We want to make a vacuum erection device for men who can't or won't take tablets: a clear cylinder with a hand-worked vacuum pump. Many users are older, with weak or stiff hands, and they use it alone. One hand has to hold the cylinder still on the body while the other does everything else. They must see the vacuum as they pump, and be able to let the air back in gradually with one finger, using no more than 15 N. A frightened 40 N pull mustn't break that control.

The cylinder should take a man up to 45 mm across and 170 mm long, be soft where it meets him, and show length up to at least 6 inches and 15 cm. Normal use is 25 to 33 kPa below atmosphere. An empty, plugged cylinder should reach 25 kPa within 12 squeezes, and the vacuum should hold between squeezes. Pumping at 33 kPa should take no more than 80 N at the hand, and the open grip shouldn't span more than 75 mm at the middle of the hand. Too much vacuum bursts blood vessels, so it must start letting air in by itself before 50 kPa, but not within the normal range. Whatever touches the body has to come off for washing. Keep the whole thing under 350 g.

Plan on 50,000 a year at a middle price: it has to feel dependable, but nobody pays for decoration. We're a plastics and rubber moulder with a small hand-assembly bench. We can drill and tap, but we have no printing line.

**Design reasoning**

**One hand on the cylinder**

The user holds the cylinder with one hand, so the pump must work entirely in the other. I could mount it on top of the cylinder and save a hose, but every squeeze would then rock the seal from more than 200 mm above it. I put the pump on a silicone hose, 4 mm bore and 7 mm outside, which pulls off a plain nipple at each end.

A rubber bulb is the simplest pump. To refill at 33 kPa, though, it has to spring open against the atmosphere: a 50 mm bulb needs about 1960 mm² × 0.033 MPa = 65 N of recoil, and the hand fights that with no leverage. A piston with a lever lets me choose the ratio, so I take a pistol grip with a horizontal barrel above it.

**Bore, stroke and a weak hand**

The cylinder, hose and pump chamber hold about 470 mL. A 30 mm bore with a 25.4 mm stroke sweeps 18 mL. Reaching 25 kPa takes ln(101.3/76.3) / ln(1 + 18/470) = 7.5, so 8 squeezes. A 20 mm bore sweeps 8 mL and needs 17, which fails.

At 33 kPa the air pulls on the piston with 707 mm² × 0.033 = 23 N. The return spring adds 37 N at full stroke, and I allow 8 N for lip drag, giving 68 N at the rod. The rod pin is 41 mm from the pivot. With the palm 50 mm below the pivot the hand gives 68 × 41/50 = 56 N; if it sits as high as 42 mm, 66 N. A 40 mm bore would raise the rod load to 86 N and that high hand to 84 N, over the limit.

The lever swings 36° and stops on the back of the grip. At rest it stands about 65 mm from the grip's front at mid-hand. The spring is 1.4 mm stainless wire at about 0.82 N/mm: 16 N fitted, enough to beat the drag and open the exhaust valve. It is 16.5 mm long at full stroke against about 11 mm solid.

The pin travels on an arc, so the rod wants to rise by 2.1 mm. A connecting link would need a second pin and a guide. I let the whole piston rock on its rubber lip instead, by 2.4° at most. The rod passes through an oversize slot in the rear cap, which also lets air in and out behind the piston.

**One chamber for everything that sees the vacuum**

The gauge, hose, release, limiter and inlet valve must all share the cylinder's vacuum. I close off the front of the barrel with a 3 mm partition, and that room joins them without any internal tubes. A silicone umbrella valve on the partition lets air into the bore. A bought duckbill in a post on top of the barrel lets it out on the return stroke. Its port lies ahead of the piston's lip even at rest.

The gauge is bought, 46 mm across the bezel and reading 0 to 76 cmHg, with an R1/8 taper thread. Its square stands 1 mm clear of the boss, so the dial can be turned to face the user.

For the limiter, a spring holds a 6 mm nitrile ball on a 4 mm hole in the front cover. The spring gives about 0.53 N, and 0.53/12.6 mm² = 42 kPa. Wire and length scatter too much to trust that unadjusted, so the plug behind the spring slides in its cage until the valve opens at 42 ± 2 kPa on a rig, and is cemented there. Crossed grooves outside keep the hole breathing under a finger.

**Letting go gradually**

A push-button poppet would dump the air at once. I use a rocking trigger with a conical peg in an O-ring, so more travel gives more air. A spring pushes the peg up and the vacuum helps it. At full travel the spring gives 11.4 N at 18 mm from the pivot, so a finger 25 mm down the trigger needs about 8 N.

A 40 N pull at the trigger's tip, 34 mm down, puts up to 40 × 34/21.8 = 62 N on the arm's stop and about 55 MPa in the arm. ABS yields below that, so the trigger and its hooked base are 30% glass-filled nylon.

**Against the body**

At 33 kPa the atmosphere pushes the cylinder onto the body with about 2600 mm² × 0.033 = 86 N. A bare rim would hurt. A TPE sleeve stretches over a bead on the rim, puts a rounded 4 mm foot under it, and continues inside as a 2 mm bell with a cross-slit tip. It peels off for washing.

The cylinder is polycarbonate with a 3 mm wall. The hoop stress at 50 kPa is only 0.05 × 31.8/3 = 0.5 MPa, which acrylic would carry too, but acrylic is less forgiving of a drop. Stiff hands will drop it, and a cracked cylinder could cut him, so I accept that polycarbonate costs more and scratches sooner. The bore is 57.6 mm at the mouth and, with 1° of draft, 51.7 mm at 170 mm deep. With no printing line, the scales and their numerals, 5 mm high, are moulded in as grooves 0.25 mm deep. Counted from the cylinder's rim, they would read 4 mm short of the sleeve's foot, so every tick stands 4 mm nearer the rim. The sleeve's collar covers the lowest 14 mm of the cylinder, so the ticks start at 3/4 inch and 19 mm, and the numerals at 1 inch and 3 cm.

**What moulding asks of the pieces**

At 50,000 a year every plastic piece justifies a mould. The body is ABS, because it moulds cleanly and cements to its caps. It parts on the grip's middle plane, with side cores for the bore, the chamber and the ports above and below, so no parting line crosses the bore. The grip is a 2.6 mm web with a rim 12 mm wide, not a solid lump that would sink.

The lever is an open ABS channel with 3.2 mm sides and a 2.3 mm back. With 80 N at 50 mm, the rod carries 98 N. Just above the pivot's fins that gives 98 × 26.5 = 2600 N·mm on a section of about 130 mm³, or 20 MPa.

The rod and the spreader ring are acetal. The piston cup is compression-moulded nitrile, its lip facing the rear where the pressure is higher. Hose, gauge, duckbill, O-ring, ball, pins and screws are bought.

**Putting it together**

The umbrella goes in through the bore and is pulled home by its tail. The limiter is set in the front cover before the cover is cemented in. Cup, spreader, spring and rear cap go onto the rod, and the lever is pinned to it. Now the spring is captive and can't push the cap off wet cement. A small screwed keeper shuts the rod pin in.

This group slides into the greased bore, the cap is cemented and the pivot pin pressed in. Then come the O-ring, trigger, spring and spring cup, with two screws from below. The gauge goes in before the exhaust post, because its bezel sweeps over the post's place as it turns. The hose and the sleeved cylinder push on last.

**Check against the brief**

- 45 × 170 mm: met by the cylinder, 51.7 mm bore at that depth. The soft bell has to stretch; comfort and sealing are to be tested.
- Scales: met, with numerals up to 7 inches and 18 cm, counted from the sleeve's foot. The 6 inch tick stands 148.4 mm above the cylinder's rim, and the foot adds 4 mm: 152.4 mm. How well clear grooves read is to be tested.
- 12 squeezes to 25 kPa: 8 by calculation, without leakage; to be tested.
- Holding vacuum between squeezes: to be tested.
- Seeing the vacuum while pumping: the dial can be turned to face the user; how well it reads in use is to be tested.
- 80 N squeeze: met by calculation at 56 to 66 N; the drag allowance is to be tested.
- 75 mm span at mid-hand: met, about 65 mm. It opens to 76 mm at the lever's toe.
- Pump and release in one hand: the trigger's face stands about 80 mm ahead of the lever's back. Whether a stiff finger reaches it is to be tested; if not, it must move back.
- Letting air in before 50 kPa, and not in normal use: met by setting, 40 to 44 kPa; sticking of the ball after storage is to be tested. It guards only against gross over-pumping; the user must still watch the gauge.
- 15 N release: met, about 8 N; how gradually the air returns is to be tested. 40 N pull: about 55 MPa in the arm, against roughly 100 MPa for damp glass-filled nylon; to be tested.
- Washing: met; sleeve, cylinder and hose come apart by hand; whether weak hands manage it is to be tested.
- 350 g: estimated at about 320 g, to be weighed.
- Dependable: 20 MPa in the lever is about half of ABS's yield; its fatigue life is still to be worked out and tested.
- Middle price: not costed; that must be done before release.

The weak spots are my own trades, and they stay open. The gauge boss has only 1.6 mm of ABS round a taper thread, so the gauge goes finger-tight plus less than one turn; more could split it in time. The boss must be made thicker. The pivot hole leaves 3 mm to the lever's front edge, but the squeeze presses the pin the other way. The rocking head moves about 0.3 mm sideways in a gap of 0.36 mm, so it may brush the greased bore; if it does, the head must be made smaller. The pump is cemented, so it can't be opened for repair, and has no filter, so lubricant could foul its valves. It needs a filter in the hose, and the buyer has yet to say whether a sealed pump will do.

design.py (build123d, millimetres) builds the pieces and their assembly, and ends with product, the parts list, where each made piece names the folder of its shop programs. Its other words: bodies: what moves as one, the first standing still; joins: how the copies of a body hold; joints: a tree, each at 0 in the pose drawn; holds_by: the pair that keeps a setting, or hand, or load; lifted: off the floor for this move; flexible: thin and springy; stops: copies that meet at the end of a range; loops: pins that close a linkage; springs: their two ends; order: each copy with the way it comes from, and how far; show: about six seconds of the product at work; stands: false if it is held, hung or bolted down; tube: a soft hose that may be pinched shut; yearly: how many are made in a year; spec: the ratings, loads, sizes and flows of such a product; turn: leaves its place by turning. Part 1 of 2:

FILE: design.py
from math import asin, atan2, cos, degrees, hypot, pi, radians, sin, sqrt, tan

from build123d import *


UP = (Align.CENTER, Align.CENTER, Align.MIN)
DOWN = (Align.CENTER, Align.CENTER, Align.MAX)
DRAFT, CORE_DRAFT = 1, 0.6
SLOPE, CORE_SLOPE = tan(radians(DRAFT)), tan(radians(CORE_DRAFT))
GLUE, PLAY = 0.1, 0.2  # cement gap a side, and running fit
PILOT_D, CLEAR_D, HEAD_D = 1.75, 2.4, 4.6  # holes for ST2.2 thread-forming screws

# Cylinder and sleeve: z from the cylinder's rim
CYLINDER_AT, CYLINDER_TURN = (-66, 42), 37
RIM_Z = 4
TUBE_R, TUBE_WALL, TUBE_H = 31.8, 3, 184
SHOULDER_Z, STEP_Z, NECK_Z = 199, 208, 221
BEAD_R, BEAD_H = 33, 4  # rim bead
INCH, TICK_W, TICK_DEPTH = 25.4, 0.4, 0.25  # the ticks are moulded in, not printed
DIGIT_W, DIGIT_H, DIGIT_LINE, DIGIT_X, DIGIT_PITCH = 2.2, 4.4, 0.6, 3, 3.6  # a digit between the middles of its lines, and its place beside the ticks
DIGIT_LINES = {"a": (0, 1), "b": (1, 0.5), "c": (1, -0.5), "d": (0, -1), "e": (-1, -0.5), "f": (-1, 0.5), "g": (0, 0)}  # the lines' middles, in half widths and half heights
DIGITS = ("abcdef", "bc", "abdeg", "abcdg", "bcfg", "acdfg", "acdefg", "abc", "abcdefg", "abcdfg")  # the lines of 0 to 9
COLLAR_R, COLLAR_H = 35.5, 14
BELL_R, BELL_H, BELL_WALL = 14.3, 63, 2
SLIT_W, SLIT_DEPTH, SLIT_TURN = 1.5, 27, 50  # two slits, crosswise, as wide as the mould's blades
COLLAR_GRIP = 0.7  # on the cylinder, a side

# Hose
HOSE_D, HOSE_BORE, CUFF_D, CUFF_L = 7, 4, 8.5, 9
NIPPLE_D, NIPPLE_TIP, NIPPLE_BORE, NIPPLE_L = 5.5, 3.8, 2.5, 9.5  # plain taper for 4 mm hose, whose bore the tip enters freely
NIPPLE = [(NIPPLE_D / 2, 0.3), (NIPPLE_D / 2 - 0.3, NIPPLE_L - 2), (NIPPLE_TIP / 2, NIPPLE_L), (0, NIPPLE_L)]
NIPPLE_X, NIPPLE_Y = 6.5, 18  # on the far side of the barrel
HOSE_BENDS, HOSE_Y = ((9, 46), (33.5, 96)), 57  # radius and angle over the cylinder; where it drops behind the barrel

# Body: x along the barrel from the gauge, z from the barrel's axis
AXIS_Z = 126
BARREL_R, NOSE_X, TAIL_X = 17.5, -7.5, 65
BORE_R, BORE_X, BORE_DRAFT, PARTITION = 15, 17, 0.25, 3
UMBRELLA_R, UMBRELLA_RIM, UMBRELLA_PRESS = 5.7, 1, 0.3
RECESS_D, RECESS, STEM_D, INLET_D, INLET_R = 13, 1.5, 2.4, 2, 3.6  # inlet valve seat
BOSS_D, BOSS_Z = 13, 22
THREAD_D, THREAD_PITCH, THREAD_L = 9.73, 0.907, 9  # ISO 7-1: the gauge's taper R1/8 seals on its flanks in an Rp1/8 port
STEM_GAP = 1  # the square stands clear of the boss, so that the dial can be turned to face the user
EXHAUST_X, EXHAUST_D, EXHAUST_Z, EXHAUST_BORE = 19, 7.5, 21.5, 2.5
GRIP_FRONT, GRIP_BACK, GRIP_W, GRIP_RIM, WEB = 31, 63, 12, 2, 2.6
CUSP_X, CUSP_Z, FINGER, SCALLOP = 48, -60, 21.5, 5
PIVOT_X, PIVOT_Z, BRACKET_SPAN, BRACKET_W = 88.5, -39, 17.5, 8.6
RIB_TIP, RIB_TAPER = 9, 7  # the length of the bracket's ribs that the lever straddles, and of their taper
HUB_R, PIVOT_D, PIVOT_L, PIVOT_HOLE = 4, 3, 16, 3.1
KNURL_D, KNURL_L = 3.15, 3  # the pivot pin's knurl, 3.3 over its crests, is drawn plain at its mean diameter

# Release valve
PAD_Z, PAD_L, PAD_W = -17.7, 18.6, 11
PORT_D, SCREW_Y, PILOT_Z, SCREW_RIB = 3, 6, -10.2, 4.7
BASE_T, HOOK_FRONT, HOOK_BACK, HOOK_Y, HOOK_Z = 2, 15, 22.2, 5.5, -25
TRIGGER_X, TRIGGER_Z, TRIGGER_W, TRIGGER_L, TRUNNION_D = 18, -21.4, 3.4, 34, 3.2
HOOK_GAP = TRIGGER_W / 2 + 0.3
ARM_TOP, ARM_UNDER, ARM_R, ARM_L = 1.2, -1.8, 3.3, 21.8
ORING_BORE, ORING_CORD, ORING_SET, ORING_SEAT = 3, 1.5, 1.3, 5.8  # the ring lies in a recess of the body
PEG_R, PEG_ANGLE, PEG_PRESS, PEG_HOLE = 2.1, 30, 0.2, 4.8  # the valve's cone, and its hole in the base
CUP_TOP, CUP_H = -25.5, 6.5
WELL_D, WELL_Z, SCREW_Z = 5.8, -30.5, -27.5
FENCE_W, FENCE_T, FENCE_H = 7, 1.5, 3.7
PULL = degrees(asin((TRIGGER_Z + ARM_UNDER - CUP_TOP) / ARM_L))

# Front cover and vacuum limiter
RATED_BAR = 0.5  # the vacuum that seals and linkage are sized for; the limiter is set to open at 0.42
COVER_T, VENT_W, VENT_DEPTH, VENT_L = 2.5, 1.4, 1.2, 16
LIMITER_Y, BALL_D, SEAT_D, BALL_LIFT, GUIDE_D = -7, 6, 4, 2, 2.6
CAGE_D, CAGE_WALL, CAGE_L, PLUG_T, PLUG_FLATS = 7, 1.3, 19, 3, 5
BALL_X = NOSE_X + sqrt(BALL_D**2 - SEAT_D**2) / 2
LIMITER_X, PLUG_X = BALL_X + 2.5, BALL_X + 13.5  # the ends of the limiter's spring

# Exhaust
POST_D, POST_H, POST_SOCKET = 10, 8.5, 2.5
FLANGE_D, FLANGE_T, BILL_D, BILL_H = 6, 1, 4, 4.5  # duckbill

# Piston and rear cap
PISTON_X = BORE_X + 0.6  # at rest the lever lies on the cap, and holds the piston just off the partition
HEAD_R, HEAD_T, HEAD_ROUND, SEAT_R, GATE_FLAT = 14.7, 2.5, 0.6, 5.5, 0.6
ROD_D, BLADE_T, ROD_RIB_T, ROD_RIB_L, EYE_R = 7.6, 3.8, 2.4, 15, 3.1
LIP_R, LIP_H, LIP_T, SEAL_T, SPREADER_T = 15.65, 5.6, 1.2, 1.5, 1.5
LIP_ROOT = LIP_R - LIP_T - 1.2
CAP_R, CAP_T, CAP_FLAT, SKIRT_L, SKIRT_R = 20.5, 2.5, 18.7, 4, 19.3
CAP_RIB_Y, CAP_RIB_L, CAP_BOSS_Y, CAP_BOSS_D, CAP_NOSE, NOSE_R = 11, 32, 14, 7, 7, 7.6
SLOT_W, SLOT_H, SLOT_UP = 4.4, 9.4, 0.6  # room for the rod to rock
SPRING_X = PISTON_X + HEAD_T + SEAL_T + SPREADER_T
LIP_X = PISTON_X + HEAD_T + LIP_H - 0.4

# Lever: from its pivot, x toward its back and z along it
LEAN = 22
LEVER_W, LEVER_WALL = 14, 2.3
SIDE_WALL = 3.2  # the channel's sides carry the bending and seat the pivot pin
HUB_W = LEVER_W - 2 * (SIDE_WALL + PLAY)
FRONT, BACK, HUMP, TOP = -4.6, 5.5, 9, 44.5
HEEL = (-10.2, -64.3)  # the corner that meets the grip
HEAD_EDGE = [((TAIL_X + CAP_NOSE - PIVOT_X) / cos(radians(LEAN)) + z * tan(radians(LEAN)), z) for z in (TOP, 40)]  # lies flat on the cap's nose
FRONT_EDGE = [(HEAD_EDGE[1][0], 33.5), (FRONT, 28), (FRONT, -15), (-8.9, -41), HEEL, (-3.3, -88.5)]
BACK_EDGE = [(-1, -88.5), (HUMP, -17), (HUMP, 3.5), (BACK, 10)]
TOE_R, TOE_CORNER, NECK, HEAD_W = 2.1, 1.5, 37, 8.4
CHEEK_W, CHEEK_Y, CHEEK_BACK, CHEEK_ROOT = 9, 9.5, 4.2, 1.2
RIDGE_PITCH, RIDGE_H, RIDGE_W = 1.5, 0.5, 8.4
KEEPER_W, KEEPER_T, KEEPER_END, KEEPER_SCREW, KEEPER_SEAT = 11, 3, 14.5, 25, 1.3
FIN_Y, FIN_T = 1.8, 2.4
FIN_EDGE = [(BACK - 1, KEEPER_END - PLAY), (10, KEEPER_END - 1.2), (11.5, 10.5), (11.5, -12), (HUMP - 1.5, -26), (BACK - 1, -20)]
FORK_W, KEEPER_BOSS = 3.3, 9
PIN_D, PIN_L, PIN_OFFSET = 3, 8, 2.6
PIN_UP = -PIVOT_Z / cos(radians(LEAN)) - PIN_OFFSET * tan(radians(LEAN))
SWING = LEAN + degrees(asin((PIVOT_X - GRIP_BACK) / hypot(*HEEL)) - atan2(-HEEL[0], -HEEL[1]))
PIN_X = PIVOT_X + PIN_OFFSET / cos(radians(LEAN)) + PIVOT_Z * tan(radians(LEAN))
STROKE = PIVOT_X + PIN_OFFSET * cos(radians(SWING - LEAN)) + PIN_UP * sin(radians(SWING - LEAN)) - PIN_X
ROCK = degrees(asin((hypot(PIN_OFFSET, PIN_UP) + PIVOT_Z) / (PIN_X - LIP_X)))  # the piston rocks on its lip as the pin follows its arc

# Gauge: z toward the reader, from the stem's axis
DIAL_UP, STEM_SQUARE = 27.5, 10
GAUGE_Z = BOSS_Z + STEM_GAP
CASE_R, CASE_BACK, BEZEL_R, BEZEL_L, WINDOW_R = 21.5, -6.5, 22.8, 6.5, 19.5
DIAL_Z, WINDOW_Z, GAUGE_FRONT = 14, 15.5, 16.8
ZERO, SPAN = -45, 270
DIAL_SCREWS, DIAL_SCREW_D = ((-3, -10.5), (3, -10.5)), 1.6

# Springs
RETURN_SPRING = dict(wire=1.4, outer=20.4, active_coils=6, free_length=62, fitted_length=TAIL_X - SPRING_X)
TRIGGER_SPRING = dict(wire=0.6, outer=5.2, active_coils=4, free_length=9.3, fitted_length=TRIGGER_Z + ARM_UNDER - WELL_Z)
LIMITER_SPRING = dict(wire=0.3, outer=3.8, active_coils=14, free_length=15.5, fitted_length=PLUG_X - LIMITER_X)
SPIGOT_R = RETURN_SPRING["outer"] / 2 - RETURN_SPRING["wire"] - PLAY


def tube_r(z):
    return TUBE_R - z * SLOPE


def make_cylinder_core():
    """The room inside the cylinder."""
    r, top = TUBE_R - TUBE_WALL, NECK_Z + NIPPLE_L
    with BuildPart() as core:
        with BuildSketch(Plane.XZ) as section:
            with BuildLine():
                wall = Polyline((0, top), (0, 0), (r, 0), (tube_r(TUBE_H) - TUBE_WALL, TUBE_H))
                shoulder = TangentArc(wall @ 1, (18.5, SHOULDER_Z - 4.5), tangent=wall % 1)
                Polyline(shoulder @ 1, (12.5, SHOULDER_Z - 2.5), (10, STEP_Z - 2.5), (6.3, STEP_Z - 2.5), (2.8, NECK_Z - 2),
                         (NIPPLE_BORE / 2 + 0.15, NECK_Z - 1), (NIPPLE_BORE / 2, top), (0, top))
            make_face()
            fillet(section.vertices().filter_by_position(Axis.Y, SHOULDER_Z - 3, NECK_Z - 1.5), 0.8)
        revolve(axis=Axis.Z)
    return core.part


def make_tick(z, length):
    r = tube_r(z)
    with BuildPart() as tick:
        with BuildSketch(Plane.YZ):
            Polygon((-r + TICK_DEPTH, z), (-r - TICK_DEPTH, z + TICK_W), (-r - TICK_DEPTH, z - TICK_W), align=None)
        revolve(axis=Axis.Z, revolution_arc=degrees(length / r))
    return tick.part


def make_numerals(numbers, pitch, x):
    """Grooved numerals on the side of the inch ticks; x is the middle of the first digit."""
    with BuildPart() as numerals:
        with BuildSketch(Plane.XZ):
            for number in numbers:
                for place, digit in enumerate(str(number)):
                    for line in DIGITS[int(digit)]:
                        across, up = DIGIT_LINES[line]
                        with Locations((x + place * DIGIT_PITCH + across * DIGIT_W / 2, number * pitch - RIM_Z + up * DIGIT_H / 2)):
                            Rectangle(*((DIGIT_LINE, DIGIT_H / 2 + DIGIT_LINE) if across else (DIGIT_W + DIGIT_LINE, DIGIT_LINE)))
        extrude(amount=TUBE_R + 1)
        Cone(TUBE_R - TICK_DEPTH, tube_r(TUBE_H) - TICK_DEPTH, TUBE_H, align=UP, mode=Mode.SUBTRACT)
    return numerals.part


def make_cylinder():
    top = NECK_Z + NIPPLE_L
    # The scales count from the sleeve's foot, and start clear of its collar
    inches = [make_tick(k * INCH / 8 - RIM_Z, 8 if k % 8 == 0 else 6.5 if k % 4 == 0 else 4.5 if k % 2 == 0 else 3) for k in range(6, 57)]
    millimetres = [make_tick(k - RIM_Z, 7 if k % 10 == 0 else 4.5 if k % 5 == 0 else 3).mirror(Plane.XZ) for k in range(19, 181)]
    numerals = [make_numerals(range(1, 8), INCH, -DIGIT_X), make_numerals(range(3, 19), 10, DIGIT_X).rotate(Axis.Z, 180)]
    with BuildPart() as cylinder:
        with BuildSketch(Plane.XZ) as outline:
            with BuildLine():
                wall = Polyline((0, top), (0, 0), (BEAD_R - 0.7, 0), (BEAD_R, 0.7), (BEAD_R, BEAD_H - 1), (tube_r(BEAD_H), BEAD_H), (tube_r(TUBE_H), TUBE_H))
                shoulder = TangentArc(wall @ 1, (19.5, SHOULDER_Z - 1.7), tangent=wall % 1)
                Polyline(shoulder @ 1, (14.6, SHOULDER_Z), (12, STEP_Z), (8.3, STEP_Z + 0.4), (4.6, NECK_Z), *[(r, NECK_Z + z) for r, z in NIPPLE])
            make_face()
            fillet([outline.vertices().sort_by_distance(p)[0] for p in ((12, STEP_Z), (4.6, NECK_Z), (14.6, SHOULDER_Z))], 1.2)
            fillet(outline.vertices().sort_by_distance((NIPPLE_D / 2, NECK_Z))[0], 1)
        revolve(axis=Axis.Z)
        add(make_cylinder_core(), mode=Mode.SUBTRACT)
        add(inches + millimetres + numerals, mode=Mode.SUBTRACT)
    return cylinder.part


def make_bell(wall=0):
    """The sleeve's bell; with a wall, the room inside it."""
    r, foot = BELL_R - wall, tube_r(11) - TUBE_WALL - wall
    with BuildPart() as bell:
        with BuildSketch(Plane.XZ):
            with BuildLine():
                Polyline((0, BELL_H - wall), (0, -RIM_Z), (TUBE_R - TUBE_WALL - wall, -RIM_Z), (TUBE_R - TUBE_WALL - wall, 0), (foot, 11))
                Spline((foot, 11), (23.5 - 0.7 * wall, 21 - 0.7 * wall), (17.2 - wall, 31 - 0.4 * wall), (r, BELL_H - BELL_R), tangents=((0, 1), (0, 1)))
                CenterArc((0, BELL_H - BELL_R), r, 0, 90)
            make_face()
        revolve(axis=Axis.Z)
    return bell.part


def make_sleeve():
    lining, grip = TUBE_R - TUBE_WALL, tube_r(COLLAR_H) - COLLAR_GRIP
    with BuildPart() as sleeve:
        with BuildSketch(Plane.XZ):
            with BuildLine():
                groove = Polyline((grip, COLLAR_H), (tube_r(BEAD_H) - COLLAR_GRIP, BEAD_H), (BEAD_R, BEAD_H - 1), (BEAD_R, 0), (lining - 1, 0), (lining - 1, -RIM_Z), (COLLAR_R - 4, -RIM_Z))
                roll = TangentArc(groove @ 1, (COLLAR_R, 0), tangent=(1, 0))
                waist = Spline(roll @ 1, (COLLAR_R - 1.2, 9), (COLLAR_R - 1, COLLAR_H - 1.5), tangents=((0, 1), (0, 1)))
                lip = TangentArc(waist @ 1, (COLLAR_R - 2.5, COLLAR_H), tangent=(0, 1))
                Line(lip @ 1, groove @ 0)
            make_face()
        revolve(axis=Axis.Z)
        add(make_bell())
        add(make_bell(BELL_WALL), mode=Mode.SUBTRACT)
        fillet(sleeve.faces().sort_by(Axis.Z)[0].inner_wires()[0].edges(), 2.5)
        for turn in (SLIT_TURN, SLIT_TURN + 90):
            with BuildSketch(Plane.XZ.rotated((0, 0, turn))):
                with Locations((0, BELL_H)):
                    SlotOverall(2 * SLIT_DEPTH, SLIT_W, rotation=90)
            extrude(amount=BELL_R + 4, both=True, mode=Mode.SUBTRACT)
    return sleeve.part


def make_hose():
    """Silicone hose as it hangs."""
    ends = [Plane((*CYLINDER_AT, RIM_Z + NECK_Z + 1), z_dir=(0, 0, 1)), Plane((NIPPLE_X, NIPPLE_Y + 1, AXIS_Z), z_dir=(0, 1, 0))]
    start, end = (plane.offset(CUFF_L) for plane in ends)
    span = Vector(NIPPLE_X, HOSE_Y) - Vector(CYLINDER_AT)
    rest = 180 - sum(angle for _, angle in HOSE_BENDS)
    upright = Plane(start.origin, x_dir=span, z_dir=span.cross(Vector(0, 0, 1)))
    with BuildLine() as loop:
        arc = JernArc((0, 0), (0, 1), HOSE_BENDS[0][0], -HOSE_BENDS[0][1])
        arc = JernArc(arc @ 1, arc % 1, HOSE_BENDS[1][0], -HOSE_BENDS[1][1])
        arc = JernArc(arc @ 1, arc % 1, (span.length - (arc @ 1).X) / (1 - cos(radians(rest))), -rest)
    with BuildPart() as cuff:
        with BuildSketch(Plane.XZ):
            Polygon((HOSE_BORE / 2, 0), (CUFF_D / 2, 0), (CUFF_D / 2 - 0.1, CUFF_L - 3.5), (HOSE_D / 2, CUFF_L), (HOSE_BORE / 2, CUFF_L), align=None)
        revolve(axis=Axis.Z)
    with BuildPart() as hose:
        with BuildLine() as run:
            add([upright * edge for edge in loop.edges()])
            drop = Line(upright.from_local_coords(arc @ 1), (NIPPLE_X, HOSE_Y, AXIS_Z + HOSE_Y - end.origin.Y))
            TangentArc(drop @ 1, end.origin, tangent=drop % 1)
        with BuildSketch(start):
            Circle(HOSE_D / 2)
            Circle(HOSE_BORE / 2, mode=Mode.SUBTRACT)
        sweep(path=run.wire())
        with Locations(*ends):
            add(cuff.part)
    return hose.part


def make_grip():
    """Grip and pivot bracket: a middle web with a rim all round."""
    cusps = [(CUSP_X, CUSP_Z - k * FINGER) for k in range(4)]
    spread = atan2(BRACKET_SPAN - HUB_R, PIVOT_X - GRIP_BACK)
    with BuildPart() as grip:
        with BuildSketch() as outline:
            with BuildLine():
                top = Polyline((GRIP_BACK, cusps[-1][1] + 2), (GRIP_BACK, -5), (GRIP_FRONT, -5), (GRIP_FRONT, -22.5))
                guard = TangentArc(top @ 1, (GRIP_FRONT + 6, -30), tangent=(0, -1))
                TangentArc(guard @ 1, cusps[0], tangent=guard % 1)
                for upper, lower in zip(cusps, cusps[1:]):
                    SagittaArc(upper, lower, SCALLOP)
                corner = JernArc(top @ 0, (0, -1), 3, -80)
                TangentArc(corner @ 1, cusps[-1], tangent=corner % 1)
            make_face()
        extrude(amount=GRIP_W / 2, taper=DRAFT)
        fillet([grip.edges().sort_by_distance((*cusp, GRIP_W / 4))[0] for cusp in cusps], 0.8)
        with BuildSketch():
            add(outline.sketch)
            offset(amount=-GRIP_RIM)
        recess = extrude(amount=(GRIP_W - WEB) / 2, taper=DRAFT, mode=Mode.PRIVATE)
        recess = recess.fillet(0.6, recess.edges().group_by(Axis.Z)[-1])
        fillet(grip.edges().group_by(Axis.Z)[-1], 0.6)
        add(recess.mirror(Plane.XY.offset(GRIP_W / 4)), mode=Mode.SUBTRACT)
        with BuildSketch():
            Polygon((GRIP_BACK - 1, PIVOT_Z - BRACKET_SPAN + 1), (PIVOT_X, PIVOT_Z - HUB_R + 1.5), (PIVOT_X, PIVOT_Z + HUB_R - 1.5), (GRIP_BACK - 1, PIVOT_Z + BRACKET_SPAN - 1), align=None)
        extrude(amount=WEB / 2)
        with BuildSketch():
            for side in (1, -1):
                with Locations(Pos(PIVOT_X, PIVOT_Z + side * (HUB_R - 1.3)) * Rot(Z=-side * degrees(spread))):
                    Rectangle((PIVOT_X - GRIP_BACK + 1) / cos(spread), GRIP_RIM, align=(Align.MAX, Align.CENTER))
        extrude(amount=BRACKET_W / 2, taper=DRAFT)
        with BuildSketch(Plane.XZ.offset(-PIVOT_Z)):  # the ribs narrow where they enter the lever
            tip, start = HUB_W / 2 - PLAY, PIVOT_X - RIB_TIP
            Polygon((start - RIB_TAPER, BRACKET_W / 2), (start, tip), (PIVOT_X + HUB_R, tip), (PIVOT_X + HUB_R, BRACKET_W), align=None)
        extrude(amount=BRACKET_SPAN, both=True, mode=Mode.SUBTRACT)
        with Locations((PIVOT_X, PIVOT_Z)):
            Cone(HUB_R, HUB_R - 0.1, HUB_W / 2, align=UP)
            Cylinder((PIVOT_D + PLAY) / 2, BRACKET_W, align=UP, mode=Mode.SUBTRACT)
        mirror(about=Plane.XY)
    return grip.part.rotate(Axis.X, 90)


def make_bore():
    # The pump's bore, with the inlet valve's recess and holes
    length = TAIL_X - BORE_X
    with BuildPart(Plane.YZ.offset(BORE_X)) as bore:
        Cone(BORE_R, BORE_R + length * tan(radians(BORE_DRAFT)), length, align=UP)
        Cylinder(RECESS_D / 2, RECESS, align=DOWN)
        Cylinder(STEM_D / 2, PARTITION, align=DOWN)
        with GridLocations(0, 2 * INLET_R, 1, 2):
            Cylinder(INLET_D / 2, PARTITION, align=DOWN)
    return bore.part


def make_manifold():
    # The chamber in the barrel's nose, less the screw ribs
    end = BORE_X - PARTITION
    with BuildPart() as room:
        with BuildSketch(Plane.YZ.offset(NOSE_X)):
            Circle(BORE_R)
        extrude(amount=end - NOSE_X, taper=CORE_DRAFT)
        with BuildSketch(Plane.YZ.offset(end)):
            with Locations((SCREW_Y, PILOT_Z - 3), (-SCREW_Y, PILOT_Z - 3)):
                RectangleRounded(SCREW_RIB, 9, 1)
        extrude(amount=-end - 3, taper=CORE_DRAFT, mode=Mode.SUBTRACT)
    return room.part

def make_body(gauge_hole=THREAD_D):
    with BuildPart() as body:
        with BuildSketch(Plane.YZ.offset(NOSE_X)):
            Circle(BARREL_R)
        extrude(amount=TAIL_X - NOSE_X)
        with Locations((0, 0, BORE_R - 1)):  # gauge boss
            Cylinder(BOSS_D / 2, BOSS_Z - BORE_R + 1, align=UP)
        with Locations((EXHAUST_X, 0, BORE_R)):  # exhaust stub
            Cylinder(EXHAUST_D / 2, EXHAUST_Z - BORE_R, align=UP)
        fillet(body.edges().filter_by(GeomType.BSPLINE), 0.8)
        with BuildSketch(Plane.XY.offset(PAD_Z)):  # the release valve's seat
            SlotOverall(PAD_L, PAD_W, rotation=90)
        extrude(amount=5)
        with BuildSketch(Pos(NIPPLE_X, 0)):  # hose nipple
            Polygon((0, 0), (4.7, 0), (4.4, NIPPLE_Y), *[(r, NIPPLE_Y + y) for r, y in NIPPLE], align=None)
        revolve(axis=Axis((NIPPLE_X, 0, 0), (0, 1, 0)))
        with Locations(Plane((NIPPLE_X, NIPPLE_Y + NIPPLE_L, 0), z_dir=(0, 1, 0))):
            Cone(NIPPLE_BORE / 2, NIPPLE_BORE / 2 + 0.13, NIPPLE_L + 4, align=DOWN, mode=Mode.SUBTRACT)
        add(make_grip())
        add([make_bore(), make_manifold()], mode=Mode.SUBTRACT)
        Cylinder(gauge_hole / 2, BOSS_Z, align=UP, mode=Mode.SUBTRACT)
        with Locations((EXHAUST_X, 0, EXHAUST_Z)):
            Cylinder(EXHAUST_BORE / 2, 8, align=DOWN, mode=Mode.SUBTRACT)
        with Locations((0, 0, PAD_Z)):
            Cylinder(PORT_D / 2, 5, align=UP, mode=Mode.SUBTRACT)
            Cylinder(ORING_SEAT / 2, ORING_SET, align=UP, mode=Mode.SUBTRACT)
            with GridLocations(0, 2 * SCREW_Y, 1, 2):
                Cylinder(PILOT_D / 2, PILOT_Z - PAD_Z, align=UP, mode=Mode.SUBTRACT)
    return body.part

def make_front_cover():
    with BuildPart() as cover:
        Cylinder(BARREL_R, COVER_T, align=DOWN)
        fillet(cover.edges().group_by(Axis.Z)[0], COVER_T - 0.3)
        with BuildSketch():
            Circle(BORE_R - GLUE)
            Circle(BORE_R - 1.6, mode=Mode.SUBTRACT)
        extrude(amount=2)
        with BuildSketch():  # a key between the screw ribs keeps the limiter clear of them and of the gauge
            with Locations((0, 2.4 - BORE_R)):
                Rectangle(2 * SCREW_Y - SCREW_RIB, 2)
        extrude(amount=6, taper=CORE_DRAFT)
        with Locations((LIMITER_Y, 0)):  # the limiter ball's cage and seat
            bore, draft = CAGE_D / 2, CAGE_L * CORE_SLOPE
            Cone(bore + CAGE_WALL + draft, bore + CAGE_WALL, CAGE_L, align=UP)
            Cone(bore - draft, bore, CAGE_L, align=UP, mode=Mode.SUBTRACT)
            Cylinder(SEAT_D / 2, COVER_T, align=DOWN, mode=Mode.SUBTRACT)
        with BuildSketch(Plane.XY.offset(-COVER_T)):  # crossed grooves let the air in under a finger that covers the hole
            with Locations((LIMITER_Y, 0)):
                SlotOverall(VENT_L, VENT_W, rotation=45)
                SlotOverall(VENT_L, VENT_W, rotation=-45)
        extrude(amount=VENT_DEPTH, mode=Mode.SUBTRACT)
    return cover.part


def make_limiter_plug():
    # Seats and guides the limiter's spring. It is pushed in until the ball lifts at the set vacuum, and cemented there; air passes its flats
    guide = PLUG_X - BALL_X - BALL_D / 2 - BALL_LIFT
    with BuildPart() as plug:
        with BuildSketch():
            Circle(CAGE_D / 2 - GLUE)
            Rectangle(CAGE_D, PLUG_FLATS, mode=Mode.INTERSECT)
        extrude(amount=PLUG_T)
        Cone(GUIDE_D / 2 - guide * SLOPE, GUIDE_D / 2, guide, align=DOWN)
    return plug.part


def make_umbrella():
    # Inlet valve: z = 0 is its seat, on which its rim presses; it is drawn into place by its tail
    stem, neck = STEM_D / 2, RECESS - PARTITION
    with BuildPart() as valve:
        with BuildSketch(Plane.XZ):
            with BuildLine():
                under = Polyline((0, RECESS - 0.1), (0, neck - 11), (0.7, neck - 11), (0.8, neck - 4), (stem + 0.4, neck - 0.8), (stem + 0.4, neck), (stem, neck), (stem, 0.5),
                                 (UMBRELLA_R - 0.7, -UMBRELLA_PRESS), (UMBRELLA_R, -UMBRELLA_PRESS), (UMBRELLA_R, UMBRELLA_RIM - UMBRELLA_PRESS))
                TangentArc(under @ 0, under @ 1, tangent=(1, 0))
            make_face()
        revolve(axis=Axis.Z)
    return valve.part


def make_duckbill():
    # Exhaust valve: slit lips on a flange
    with BuildPart() as valve:
        Cylinder(BILL_D / 2, BILL_H, align=UP)
        with BuildSketch(Plane.XZ):
            Polygon((-BILL_D, 0), (BILL_D, 0), (0.45, BILL_H), (-0.45, BILL_H), align=None)
        extrude(amount=BILL_D, both=True, mode=Mode.INTERSECT)
        Cylinder(FLANGE_D / 2, FLANGE_T, align=UP)
        with BuildSketch(Plane.XZ):
            Polygon((-1.1, 0), (1.1, 0), (1.1, 2), (0.03, BILL_H - 0.6), (0.03, BILL_H), (-0.03, BILL_H), (-0.03, BILL_H - 0.6), (-1.1, 2), align=None)
        extrude(amount=1.1, both=True, mode=Mode.SUBTRACT)
    return valve.part


def make_exhaust_post():
    socket, flange, squeezed, top = EXHAUST_D / 2 + GLUE, FLANGE_D / 2, 0.8 * FLANGE_T, POST_H - POST_SOCKET
    with BuildPart() as post:
        with BuildSketch(Plane.XZ):  # the recess grips the rim of the duckbill's flange, and its flared mouth lets the rubber spread
            Polygon((socket, -POST_SOCKET), (POST_D / 2 + 0.05, -POST_SOCKET), (POST_D / 2 - 0.1, top), (EXHAUST_BORE / 2, top), (EXHAUST_BORE / 2, top - 1.2), (BILL_D / 2 + 0.2, top - 1.2),
                    (BILL_D / 2 + 0.3, squeezed), (flange - 0.1, squeezed), (flange - 0.1, squeezed / 2), (flange + 0.4, 0), (socket, 0), align=None)
        revolve(axis=Axis.Z)
        fillet(post.faces().sort_by(Axis.Z)[-1].outer_wire().edges(), 0.5)
    return post.part


def make_piston_rod():
    # Head, seat for the cup, and a ribbed blade with an eye
    eye = PIN_X - PISTON_X
    with BuildPart() as rod:
        with BuildSketch():  # a flat keeps the gate's scar off the bore
            Circle(HEAD_R)
            with Locations((-GATE_FLAT, 0)):
                Rectangle(2 * HEAD_R, 3 * HEAD_R, mode=Mode.INTERSECT)
        extrude(amount=HEAD_T)
        fillet(rod.edges().filter_by(Plane.XY), HEAD_ROUND)
        with BuildSketch(Plane.XY.offset(HEAD_T)):
            Rectangle(BLADE_T, ROD_D)
        extrude(amount=eye + EYE_R - HEAD_T, taper=CORE_DRAFT)
        with BuildSketch(Plane.YZ):
            with Locations((0, eye)):
                Rectangle(2 * ROD_D, 2 * ROD_D, align=(Align.CENTER, Align.MIN))
                Circle(EYE_R, mode=Mode.SUBTRACT)
        extrude(amount=BLADE_T, both=True, mode=Mode.SUBTRACT)
        with BuildSketch(Plane.XY.offset(HEAD_T)):
            Rectangle(ROD_D, ROD_RIB_T)
        extrude(amount=ROD_RIB_L, taper=CORE_DRAFT)
        Cylinder(SEAT_R, HEAD_T + 3, align=UP)
        Cone(SEAT_R - 1.8, SEAT_R - 2.2, HEAD_T + 1, align=UP, mode=Mode.SUBTRACT)
        with Locations(Plane.YZ * Pos(0, eye)):
            Cylinder((PIN_D + PLAY) / 2, BLADE_T, mode=Mode.SUBTRACT)
    return rod.part


def make_piston_cup():
    # The thin lip runs in silicone grease, and points to the rear, where the pressure is higher
    with BuildPart() as cup:
        with BuildSketch(Plane.XZ):
            Polygon((SEAT_R - 0.2, 0), (LIP_R - 1.5, 0), (LIP_R, LIP_H - 0.8), (LIP_R, LIP_H), (LIP_R - LIP_T, LIP_H), (LIP_ROOT, SEAL_T), (SEAT_R - 0.2, SEAL_T), align=None)
        revolve(axis=Axis.Z)
    return cup.part


def make_spreader():
    # Seats the return spring and clamps the cup's base out to the root of the lip, which it leaves free
    with BuildPart() as ring:
        with BuildSketch(Plane.XZ):
            Polygon((SEAT_R + 0.15, 0), (LIP_ROOT, 0), (LIP_ROOT + 0.1, SPREADER_T), (SPIGOT_R, SPREADER_T), (SPIGOT_R - 0.1, 3),
                    (SPIGOT_R - 1.1, 3), (SPIGOT_R - 1.2, SPREADER_T), (SEAT_R + 0.15, SPREADER_T), align=None)
        revolve(axis=Axis.Z)
        split(bisect_by=Plane.YZ.offset(LIP_ROOT - GATE_FLAT), keep=Keep.BOTTOM)  # a flat keeps the gate's scar off the cup's lip
    return ring.part


def make_rear_cap():
    """z = 0 lies on the barrel's end."""
    with BuildPart() as cap:
        with BuildSketch(Plane.XZ) as section:
            Polygon((0, 0), (BARREL_R + GLUE, 0), (BARREL_R + GLUE + 0.05, -SKIRT_L), (SKIRT_R, -SKIRT_L), (CAP_R, 0), (CAP_R - 0.1, CAP_T), (0, CAP_T), align=None)
            fillet(section.vertices().sort_by_distance((CAP_R, CAP_T))[0], 1.2)
        revolve(axis=Axis.Z)
        with BuildSketch(Plane.XY.offset(CAP_T)):
            with GridLocations(2 * CAP_RIB_Y, 0, 2, 1):
                SlotOverall(CAP_RIB_L, 1.8, rotation=90)
        extrude(amount=2.5)
        with Locations((CAP_BOSS_Y, 0, CAP_T), (-CAP_BOSS_Y, 0, CAP_T)):
            Cone(CAP_BOSS_D / 2, CAP_BOSS_D / 2 - 0.1, 4.5, align=UP)
        fillet(cap.edges().group_by(Axis.Z)[-1], 1)
        with GridLocations(2 * CAP_BOSS_Y, 0, 2, 1):
            Cone(1.9, 1.7, CAP_T + 2.5, align=UP, mode=Mode.SUBTRACT)
        Cone(NOSE_R, NOSE_R - 0.2, CAP_NOSE, align=UP)  # the hollow nose is the lever's stop
        fillet(cap.faces().filter_by(Plane.XY).sort_by_distance((0, 0, CAP_NOSE))[0].edges(), 1.8)
        Cone(NOSE_R - 1.9, NOSE_R - 2.1, CAP_NOSE - CAP_T, align=UP, mode=Mode.SUBTRACT)
        with BuildSketch():  # the spring's spigot
            Circle(SPIGOT_R)
            Circle(SPIGOT_R - 1.4, mode=Mode.SUBTRACT)
        extrude(amount=-2)
        with BuildSketch(Plane.XY.offset(CAP_NOSE)):  # the rod passes without touching, and so does the air
            with Locations((0, SLOT_UP)):
                RectangleRounded(SLOT_W, SLOT_H, 1.5)
        extrude(amount=-CAP_T, mode=Mode.SUBTRACT)
        with BuildSketch(Plane.YZ):  # flat underside
            Polygon((-CAP_FLAT, 0), (0.1 - CAP_FLAT, -SKIRT_L), (-CAP_R, -SKIRT_L), (-CAP_R, CAP_T), (0.1 - CAP_FLAT, CAP_T), align=None)
        extrude(amount=CAP_R, both=True, mode=Mode.SUBTRACT)
        with Locations((0, -BARREL_R, GRIP_BACK + PLAY - TAIL_X)):  # notch that straddles the grip
            Box(GRIP_W + 2 * PLAY, 8, SKIRT_L, align=DOWN, mode=Mode.SUBTRACT)
    return cap.part


def make_ridges(start, end):
    """A strip of grip ridges on the line from start to end, in the XZ plane."""
    along = Vector(end) - Vector(start)
    count, out = round(along.length / RIDGE_PITCH), along.normalized().rotate(Axis.Z, -90)
    teeth = [Vector(start) + along * k / (2 * count) + out * (0.1 + RIDGE_H * (k % 2)) for k in range(2 * count + 1)]
    with BuildPart() as strip:
        with BuildSketch(Plane.XZ):
            Polygon(*teeth, Vector(end) - out * 0.5, Vector(start) - out * 0.5, align=None)
        extrude(amount=RIDGE_W / 2, both=True)
    return strip.part


def make_lever_slab(outline, half_width, slope=CORE_SLOPE):
    """A side outline, half_width to each side at the pivot and narrower toward the back by slope, for draft."""
    with BuildPart() as slab:
        with BuildSketch(Plane.XZ):
            Polygon(*outline, align=None)
        extrude(amount=half_width + 1, both=True)
        with BuildSketch():
            Polygon(*[(x, side * (half_width - x * slope)) for x, side in ((-20, -1), (20, -1), (20, 1), (-20, 1))], align=None)
        extrude(amount=100, both=True, mode=Mode.INTERSECT)
    return slab.part


def make_channel():
    # The room inside the lever
    floor = [(x - LEVER_WALL, z + dz) for (x, z), dz in zip(BACK_EDGE, (4.5, 0, -0.6, -0.6))]
    room = make_lever_slab([(-15, floor[0][1] - 0.4), *floor, (BACK - LEVER_WALL, NECK - 2), (-15, NECK - 1.6)], LEVER_W / 2 - SIDE_WALL)
    return room.fillet(0.6, [e for e in room.edges() if abs(e.center().Y) > 1 and e.center().X > 0])


def make_lever():
    toe = BACK_EDGE[0][1]
    with BuildPart() as lever:
        add(make_lever_slab([(FRONT_EDGE[0][0], NECK), *FRONT_EDGE, *BACK_EDGE, (BACK, NECK - 0.2)], LEVER_W / 2))
        fillet([e for e in lever.edges() if e.length > 6 and abs(e.center().Y) > 6 and e.center().X > 3 and e.center().Z < NECK - 1], 1.2)
        add(make_lever_slab([*HEAD_EDGE, FRONT_EDGE[0], (BACK, NECK - 2), (BACK, TOP - 0.1)], HEAD_W / 2))
        with BuildSketch(Plane.XZ) as tip:  # toe
            with BuildLine():
                side = Polyline((0, toe), (FRONT_EDGE[-1][0], toe + 0.2), (FRONT_EDGE[-1][0], toe - 2 * TOE_R + 0.1), (0, toe - 2 * TOE_R + 0.2))
                ThreePointArc(side @ 1, (TOE_R, toe - TOE_R + 0.1), side @ 0)
            make_face()
            fillet(tip.vertices().sort_by(Axis.Y)[0], TOE_CORNER)
        extrude(amount=LEVER_W / 2 + 0.2, both=True)
        add(make_lever_slab(FIN_EDGE, FIN_Y + FIN_T) - make_lever_slab(FIN_EDGE, FIN_Y, -CORE_SLOPE))  # two fins over the pivot
        foot, crest = Vector(BACK_EDGE[0]), Vector(BACK_EDGE[1])
        add(make_ridges(foot + (crest - foot) * 0.04, foot + (crest - foot) * 0.86))
        cheeks = make_lever_slab([(FRONT, -CHEEK_W / 2), (CHEEK_BACK, -CHEEK_W / 2 + 0.3), (CHEEK_BACK, CHEEK_W / 2 - 0.3), (FRONT, CHEEK_W / 2)], CHEEK_Y)
        add(cheeks.chamfer(0.8, None, [e for e in cheeks.edges() if abs(e.center().Y) > 1 and e.center().X > FRONT + 1]))
        fillet([e for e in lever.edges(Select.NEW) if e.center().X > FRONT + 1], CHEEK_ROOT)  # the lever bends most here
        with BuildSketch(Plane.YZ.offset(FRONT)):  # lips that spread the pivot's load, and run into the cheeks' faces without a step
            lip = [(LEVER_W / 2, -15), (CHEEK_Y + 0.1, -4), (CHEEK_Y + 0.1, 4), (LEVER_W / 2, 28)]
            Polygon(*lip, *[(-y, z) for y, z in reversed(lip)], align=None)
        add(extrude(amount=1.4, mode=Mode.PRIVATE) & make_lever_slab([*FRONT_EDGE, *BACK_EDGE], CHEEK_Y))
        add(make_channel(), mode=Mode.SUBTRACT)
        heel_x, heel_z = HEEL  # a cross rib meets the grip squarely
        add(make_lever_slab([HEEL, (1, heel_z - 0.15), (1, heel_z + 1.75), (heel_x + 0.2, heel_z + 1.6)], LEVER_W / 2 - 1))
        with Locations(Plane.XZ.offset(PIVOT_L / 2)):  # the pivot pin goes in from the far side
            Cylinder(PIVOT_HOLE / 2, 2 * CHEEK_Y, align=DOWN, mode=Mode.SUBTRACT)
        with Locations(Plane.YZ.offset(BACK) * Pos(0, KEEPER_SCREW)):  # boss for the keeper's screw
            Cone(2.3, 2.4, KEEPER_BOSS, align=DOWN)
            Cone(PILOT_D / 2 - 0.08, PILOT_D / 2 + 0.02, KEEPER_BOSS, align=DOWN, mode=Mode.SUBTRACT)
        fork = [(FRONT, NECK - 2.5), (HUMP, NECK - 2.7), (HUMP, TOP + 1), (FRONT, TOP + 1)]  # a fork for the rod, and a hole for its pin
        add(make_lever_slab(fork, FORK_W / 2, -CORE_SLOPE), mode=Mode.SUBTRACT)
        with Locations(Plane.XZ * Pos(PIN_OFFSET, PIN_UP)):
            Cylinder((PIN_D + PLAY) / 2, LEVER_W, mode=Mode.SUBTRACT)
    return lever.part


def make_keeper():
    face = BACK + KEEPER_T
    with BuildPart() as keeper:
        with BuildSketch(Plane.YZ.offset(BACK)):
            with Locations((0, (TOP + KEEPER_END) / 2)):
                RectangleRounded(KEEPER_W, TOP - KEEPER_END, 1)
        extrude(amount=KEEPER_T, taper=DRAFT)
        fillet(keeper.edges().group_by(Axis.X)[-1], 0.6)
        add(make_ridges((face, KEEPER_END + 1.2), (face, TOP - 1.2)))
        with BuildSketch(Plane.YZ.offset(BACK)):  # two ears straddle the lever's head: they shut the rod pin in, and keep the plate from turning
            ear = (KEEPER_W - HEAD_W - PLAY) / 2
            with Locations((0, (NECK + TOP) / 2 - 0.3)), GridLocations(KEEPER_W - ear, 0, 2, 1):
                Rectangle(ear, TOP - NECK - 1.4)
        extrude(amount=0.3 - BACK, taper=CORE_DRAFT)
        with Locations((BACK, 0, NECK)):  # room for the rod's eye
            Box(1.6, FORK_W, TOP - NECK, align=UP, mode=Mode.SUBTRACT)
        with Locations(Plane.YZ.offset(face + 1) * Pos(0, KEEPER_SCREW)):
            CounterBoreHole(CLEAR_D / 2, HEAD_D / 2, KEEPER_T + 1 - KEEPER_SEAT)
    return keeper.part


def make_trigger():
    """Built about its pivot."""
    ring, slope = PAD_Z + ORING_SET / 2 - TRIGGER_Z, tan(radians(PEG_ANGLE))
    waist = (ORING_BORE + ORING_CORD) / 2 - (ORING_CORD / 2 - PEG_PRESS) / cos(radians(PEG_ANGLE))  # the cone's radius, level with the ring
    with BuildPart() as trigger:
        with BuildSketch(Plane.XZ) as side:
            Polygon((-TRIGGER_X, ARM_TOP), (-TRIGGER_X, 0), (-ARM_L, 0), (-ARM_L, ARM_UNDER), (-15, ARM_UNDER), (-12.3, -2.5), (-11, -4.2), (-6.3, -4.6),
                    (0.4, -15), (0.8, -TRIGGER_L), (5.3, -TRIGGER_L), (5.7, 0), (5.6, 0.2), (0, ARM_TOP), align=None)
            fillet(side.vertices().group_by(Axis.Y)[0], 0.8)
        extrude(amount=TRIGGER_W, both=True)
        with BuildSketch(Plane.YZ):
            half, tip = TRIGGER_W / 2, TRIGGER_W / 2 - TRIGGER_L * CORE_SLOPE
            Polygon((-half, ARM_TOP), (-half, 0), (-tip, -TRIGGER_L), (tip, -TRIGGER_L), (half, 0), (half, ARM_TOP), align=None)
        extrude(amount=2 * TRIGGER_X, both=True, mode=Mode.INTERSECT)
        with BuildSketch(Plane.XY.offset(ARM_UNDER)):  # the arm is as wide as the valve's seat, up to the hooks
            wide, hooks = ARM_R - 0.4, HOOK_FRONT - TRIGGER_X
            Polygon((-TRIGGER_X, -wide), (hooks - 3, -wide), (hooks, -half), (hooks, half), (hooks - 3, wide), (-TRIGGER_X, wide), align=None)
        extrude(amount=ARM_TOP - ARM_UNDER)
        Cylinder(TRUNNION_D / 2, 2 * HOOK_Y + 2, rotation=(90, 0, 0))
        with BuildSketch(Plane.XZ * Pos(-TRIGGER_X, 0)):  # the conical peg centres itself in the O-ring, and meters the air
            Polygon((0, ARM_UNDER), (ARM_R, ARM_UNDER), (ARM_R, 0), (3, 0), (3, ARM_TOP), (PEG_R, ARM_TOP), (PEG_R, ring - (PEG_R - waist) / slope), (waist - 0.8 * slope, ring + 0.8), (0, ring + 0.8), align=None)
        revolve(axis=Axis((-TRIGGER_X, 0, 0), (0, 0, 1)))
    return trigger.part


def make_trigger_base():
    """Built in the body's frame."""
    under, notch = PAD_Z - BASE_T, TRIGGER_X + TRUNNION_D / 2 + 0.1
    with BuildPart() as base:
        with BuildSketch(Plane.XY.offset(under)):
            SlotOverall(PAD_L, PAD_W, rotation=90)
            tail = [(2, PAD_L / 2 - 0.5), (HOOK_FRONT - 2, HOOK_Y), (HOOK_FRONT - 0.2, HOOK_GAP), (HOOK_BACK, HOOK_GAP)]
            Polygon(*tail, *[(x, -y) for x, y in reversed(tail)], align=None)
            with GridLocations(0, 2 * SCREW_Y, 1, 2):
                Circle(CLEAR_D / 2, mode=Mode.SUBTRACT)
        extrude(amount=BASE_T)
        with Locations((0, 0, under)):  # the hole's lip shuts the O-ring into its recess
            Cone(PEG_HOLE / 2 + 0.7, PEG_HOLE / 2, BASE_T, align=UP, mode=Mode.SUBTRACT)
        with BuildSketch(Plane.XZ):  # two hooks for the trunnions, open to the front
            floor = TRIGGER_Z - TRUNNION_D / 2 - 0.1
            Polygon((HOOK_FRONT, HOOK_Z), (HOOK_BACK - 0.1, HOOK_Z), (HOOK_BACK, under), (HOOK_BACK, PAD_Z + 1.5), (notch + 0.1, PAD_Z + 1.5), (notch, floor), (HOOK_FRONT, floor), align=None)
        extrude(amount=HOOK_Y, both=True)
        with Locations((TRIGGER_X, 0, under)):
            Box(10, 2 * HOOK_GAP, 10, align=DOWN, mode=Mode.SUBTRACT)
        with Locations((PAD_W / 2 + 1, 0, PAD_Z)):  # the tail bears on the barrel along its length
            Box(notch - PAD_W / 2, 2 * HOOK_GAP, 1, align=(Align.MIN, Align.CENTER, Align.MIN))
        Cylinder(BARREL_R, 2 * HOOK_BACK + 2, rotation=(0, 90, 0), mode=Mode.SUBTRACT)
    return base.part

def make_spring_cup():
    """z = 0 is its rim."""
    with BuildPart() as cup:
        with BuildSketch():
            SlotOverall(PAD_L, PAD_W, rotation=90)
        extrude(amount=-CUP_H, taper=DRAFT)
        fillet(cup.edges().group_by(Axis.Z)[0], 0.5)
        Cone(WELL_D / 2 - 0.1, WELL_D / 2, CUP_TOP - WELL_Z, align=DOWN, mode=Mode.SUBTRACT)
        with BuildSketch():  # a fence before the trigger's arm keeps the trunnions in their hooks
            with Locations((TRIGGER_X - ARM_L - 0.1 - FENCE_T / 2, 0)):
                RectangleRounded(FENCE_T, FENCE_W, 0.4)
        extrude(amount=FENCE_H, taper=CORE_DRAFT)
        with GridLocations(0, 2 * SCREW_Y, 1, 2):
            Cone(2.4, 2.3, PAD_Z - BASE_T - CUP_TOP, align=UP)
            Cylinder(CLEAR_D / 2, 2 * CUP_H, mode=Mode.SUBTRACT)
            with Locations((0, 0, SCREW_Z - CUP_TOP)):
                Cone(HEAD_D / 2, HEAD_D / 2 - 0.1, CUP_H, align=DOWN, mode=Mode.SUBTRACT)
    return cup.part


def make_spring(sizes):
    with BuildPart() as spring:
        Cylinder(sizes["outer"] / 2, sizes["fitted_length"], align=UP)
        Cylinder(sizes["outer"] / 2 - sizes["wire"], sizes["fitted_length"], align=UP, mode=Mode.SUBTRACT)
    return spring.part


def make_return_spring():
    return make_spring(RETURN_SPRING)


def make_trigger_spring():
    return make_spring(TRIGGER_SPRING)


def make_limiter_spring():
    return make_spring(LIMITER_SPRING)


def make_screw(length):
    with BuildPart() as screw:
        Cylinder(2.1, 1.8, align=UP)
        fillet(screw.edges().group_by(Axis.Z)[-1], 0.8)
        Cylinder(1.1, length, align=DOWN)
        chamfer(screw.edges().group_by(Axis.Z)[0], 0.9)
        with BuildSketch(Plane.XY.offset(1.8)):
            Rectangle(2.2, 0.5)
            Rectangle(0.5, 2.2)
        extrude(amount=-1, mode=Mode.SUBTRACT)
    return screw.part


def make_pin(d, length):
    with BuildPart() as pin:
        Cylinder(d / 2, length, align=UP)
        chamfer(pin.edges().filter_by(GeomType.CIRCLE), d / 10)
    return pin.part


def make_pivot_pin():
    with BuildPart() as pin:
        add(make_pin(PIVOT_D, PIVOT_L))
        Cylinder(KNURL_D / 2, KNURL_L, align=UP)
    return pin.part


def make_gauge_stem():
    with BuildPart() as stem:
        Box(STEM_SQUARE, STEM_SQUARE, 9, align=UP)
        Cone(THREAD_D / 2 + 0.4, THREAD_D / 2 + 20, 9, align=UP, mode=Mode.INTERSECT)
        Cylinder(THREAD_D / 2, THREAD_L, align=DOWN)
        Cylinder(1.2, THREAD_L, align=DOWN, mode=Mode.SUBTRACT)
        with Locations((0, 0, DIAL_UP)):
            Cylinder(CASE_R, 2 * STEM_SQUARE, rotation=(90, 0, 0), mode=Mode.SUBTRACT)
    return stem.part

def make_gauge_case():
    with BuildPart(Plane.XY.offset(CASE_BACK)) as case:
        Cylinder(CASE_R, WINDOW_Z - CASE_BACK, align=UP)
        fillet(case.edges().group_by(Axis.Z)[0], 1.5)
        with Locations((0, 0, DIAL_Z - CASE_BACK)):
            Cylinder(CASE_R - 1, 2, align=UP, mode=Mode.SUBTRACT)
            with Locations(*DIAL_SCREWS):
                Cylinder(DIAL_SCREW_D / 2, 3, align=DOWN, mode=Mode.SUBTRACT)
    return case.part


def make_gauge_bezel():
    with BuildPart(Plane.XY.offset(GAUGE_FRONT)) as bezel:
        Cylinder(BEZEL_R, BEZEL_L, align=DOWN)
        fillet(bezel.edges().group_by(Axis.Z)[-1], 1.2)
        Cylinder(WINDOW_R, BEZEL_L, align=DOWN, mode=Mode.SUBTRACT)
        with Locations((0, 0, WINDOW_Z + 0.7 - GAUGE_FRONT)):
            Cylinder(CASE_R, BEZEL_L, align=DOWN, mode=Mode.SUBTRACT)
    return bezel.part


def make_gauge_window():
    with BuildPart(Plane.XY.offset(WINDOW_Z)) as window:
        Cylinder(CASE_R, 0.7, align=UP)
    return window.part


def make_gauge_dial():
    # Inner scale 0 to 76 cmHg, outer scale 0 to 30 inHg; the printed ticks are drawn cut through
    with BuildPart() as dial:
        with BuildSketch(Plane.XY.offset(DIAL_Z)):
            Circle(CASE_R - 1)
            with Locations(*DIAL_SCREWS):
                Circle(DIAL_SCREW_D / 2, mode=Mode.SUBTRACT)
            for radius, count, span, size in ((12, 39, SPAN, (1, 0.2)), (11.6, 8, SPAN * 70 / 76, (1.8, 0.4)), (13.8, 31, SPAN, (1, 0.2)), (14.2, 7, SPAN, (1.8, 0.4))):
                with PolarLocations(radius, count, ZERO, span, endpoint=True):
                    Rectangle(*size, mode=Mode.SUBTRACT)
        extrude(amount=0.4)
    return dial.part


def make_gauge_screw():
    with BuildPart(Plane.XY.offset(DIAL_Z + 0.4)) as screw:
        Cylinder(1.4, 0.7, align=UP)
        Cylinder(DIAL_SCREW_D / 2, 2.4, align=DOWN)
        with Locations((0, 0, 0.7)):
            Box(0.4, 3, 0.6, mode=Mode.SUBTRACT)
    return screw.part


def make_gauge_pointer():
    with BuildPart() as pointer:
        with BuildSketch(Plane.XY.offset(DIAL_Z + 0.7)):
            Polygon((-9, 0), (-8, -1.1), (0, -0.8), (17, -0.15), (17, 0.15), (0, 0.8), (-8, 1.1), align=None, rotation=ZERO)
            Circle(2.7)
            Circle(1.7, mode=Mode.SUBTRACT)
        extrude(amount=0.4)
    return pointer.part


def make_gauge_spindle():
    with BuildPart(Plane.XY.offset(DIAL_Z + 0.4)) as spindle:
        Cylinder(1.7, 0.9, align=UP)
    return spindle.part


def on_axis(x, y=0):
    """A place on the barrel's axis, with z toward the lever and y up."""
    return Plane.YZ.location * Pos(y, AXIS_Z, x)


if __name__ == "__main__":
    pump = Pos(0, 0, AXIS_Z)
    chamber = Pos(*CYLINDER_AT, RIM_Z) * Rot(Z=CYLINDER_TURN)
    handle = pump * Pos(PIVOT_X, 0, PIVOT_Z) * Rot(Y=-LEAN)
    dial = pump * Pos(0, 0, GAUGE_Z + DIAL_UP) * Rot(X=90)
    assembly = Compound(children=[
        pump * make_body(),  # Body-1
        chamber * make_cylinder(),  # Cylinder-1
        chamber * make_sleeve(),  # Sleeve-1
        Location() * make_hose(),  # Hose-1
        on_axis(NOSE_X) * make_front_cover(),  # Front cover-1
        on_axis(BALL_X, LIMITER_Y) * Sphere(BALL_D / 2),  # Limiter ball-1
        on_axis(LIMITER_X, LIMITER_Y) * make_limiter_spring(),  # Limiter spring-1
        on_axis(PLUG_X, LIMITER_Y) * make_limiter_plug(),  # Limiter plug-1
        on_axis(BORE_X - RECESS) * make_umbrella(),  # Umbrella valve-1
        pump * Pos(EXHAUST_X, 0, EXHAUST_Z) * make_duckbill(),  # Duckbill valve-1
        pump * Pos(EXHAUST_X, 0, EXHAUST_Z) * make_exhaust_post(),  # Exhaust post-1
        on_axis(PISTON_X) * make_piston_rod(),  # Piston rod-1
        on_axis(PISTON_X + HEAD_T) * make_piston_cup(),  # Piston cup-1
        on_axis(SPRING_X - SPREADER_T) * make_spreader(),  # Spreader-1
        on_axis(SPRING_X) * make_return_spring(),  # Return spring-1
        on_axis(TAIL_X) * make_rear_cap(),  # Rear cap-1
        pump * Pos(PIN_X, PIN_L / 2, 0) * Rot(X=90) * make_pin(PIN_D, PIN_L),  # Rod pin-1
        handle * Pos(0, PIVOT_L / 2, 0) * Rot(X=90) * make_pivot_pin(),  # Pivot pin-1
        handle * make_lever(),  # Lever-1
        handle * make_keeper(),  # Keeper-1
        handle * Pos(BACK + KEEPER_SEAT, 0, KEEPER_SCREW) * Rot(Y=90) * make_screw(9.5),  # Keeper screw-1
        pump * make_trigger_base(),  # Trigger base-1
        pump * Pos(TRIGGER_X, 0, TRIGGER_Z) * make_trigger(),  # Trigger-1
        pump * Pos(0, 0, PAD_Z + ORING_SET / 2) * Torus((ORING_BORE + ORING_CORD) / 2, ORING_CORD / 2),  # Release O-ring-1
        pump * Pos(0, 0, WELL_Z) * make_trigger_spring(),  # Trigger spring-1
        pump * Pos(0, 0, CUP_TOP) * make_spring_cup(),  # Spring cup-1
        *[pump * Pos(0, y, SCREW_Z) * Rot(X=180) * make_screw(16) for y in (-SCREW_Y, SCREW_Y)],  # Cup screw
        pump * Pos(0, 0, GAUGE_Z) * make_gauge_stem(),  # Gauge stem-1
        dial * make_gauge_case(),  # Gauge case-1
        dial * make_gauge_bezel(),  # Gauge bezel-1
        dial * make_gauge_window(),  # Gauge window-1
        dial * make_gauge_dial(),  # Gauge dial-1
        *[dial * Pos(*at) * make_gauge_screw() for at in DIAL_SCREWS],  # Gauge screw
        dial * make_gauge_pointer(),  # Gauge pointer-1
        dial * make_gauge_spindle(),  # Gauge spindle-1
    ])

BLACK = "#141416 plastic"
GAUGE = "pressure gauge 45, vacuum -1 to 0 bar, R1/8 taper below, thread precoated with PTFE sealant"
GAUGE_COPIES = [f"Gauge {name}" for name in ("stem-1", "case-1", "bezel-1", "window-1", "dial-1", "screw-1", "screw-2", "pointer-1", "spindle-1")]
X, Y, Z, BACKWARD, BELOW = [1, 0, 0], [0, 1, 0], [0, 0, 1], [-1, 0, 0], [0, 0, -1]
LEVER_OUT = [cos(radians(LEAN)), 0, sin(radians(LEAN))]
TRIGGER_AT, MANIFOLD_AT = [TRIGGER_X, 0, AXIS_Z + TRIGGER_Z], [NIPPLE_X, 0, AXIS_Z + 8]

product = {
    "name": "Hand vacuum pump with gauge and clear cylinder",
    "yearly": 50000,
    "pieces": {
        "Body": {"folder": "body", "material": "ABS", "finish": BLACK},
        "Cylinder": {"folder": "cylinder", "material": "PC", "finish": "clear"},
        "Sleeve": {"folder": "sleeve", "material": "TPE", "finish": "#2b2826 rubber"},
        "Hose": {"bought": "silicone hose 4 x 7", "material": "silicone", "finish": "black rubber", "flexible": True, "tube": HOSE_D, "grams": 8},
        "Front cover": {"folder": "front_cover", "material": "ABS", "finish": BLACK},
        "Limiter ball": {"bought": "nitrile valve ball 6", "material": "rubber NBR", "finish": "black rubber", "grams": 0.15},
        "Limiter spring": {"folder": "limiter_spring", "material": "stainless steel 304", "finish": "stainless steel"},
        "Limiter plug": {"folder": "limiter_plug", "material": "ABS", "finish": BLACK},
        "Umbrella valve": {"folder": "umbrella_valve", "material": "silicone", "finish": "#c8552d rubber"},
        "Duckbill valve": {"bought": "silicone duckbill check valve 4, flange 6", "material": "silicone", "finish": "#c8552d rubber", "grams": 0.05},
        "Exhaust post": {"folder": "exhaust_post", "material": "ABS", "finish": BLACK},
        "Piston rod": {"folder": "piston_rod", "material": "acetal (POM)", "finish": BLACK},
        "Piston cup": {"folder": "piston_cup", "material": "rubber NBR", "finish": "black rubber"},
        "Spreader": {"folder": "spreader", "material": "acetal (POM)", "finish": "white plastic"},
        "Return spring": {"folder": "return_spring", "material": "stainless steel 304", "finish": "stainless steel"},
        "Rear cap": {"folder": "rear_cap", "material": "ABS", "finish": BLACK},
        "Rod pin": {"bought": "ISO2338 3x8", "material": "stainless steel 304"},
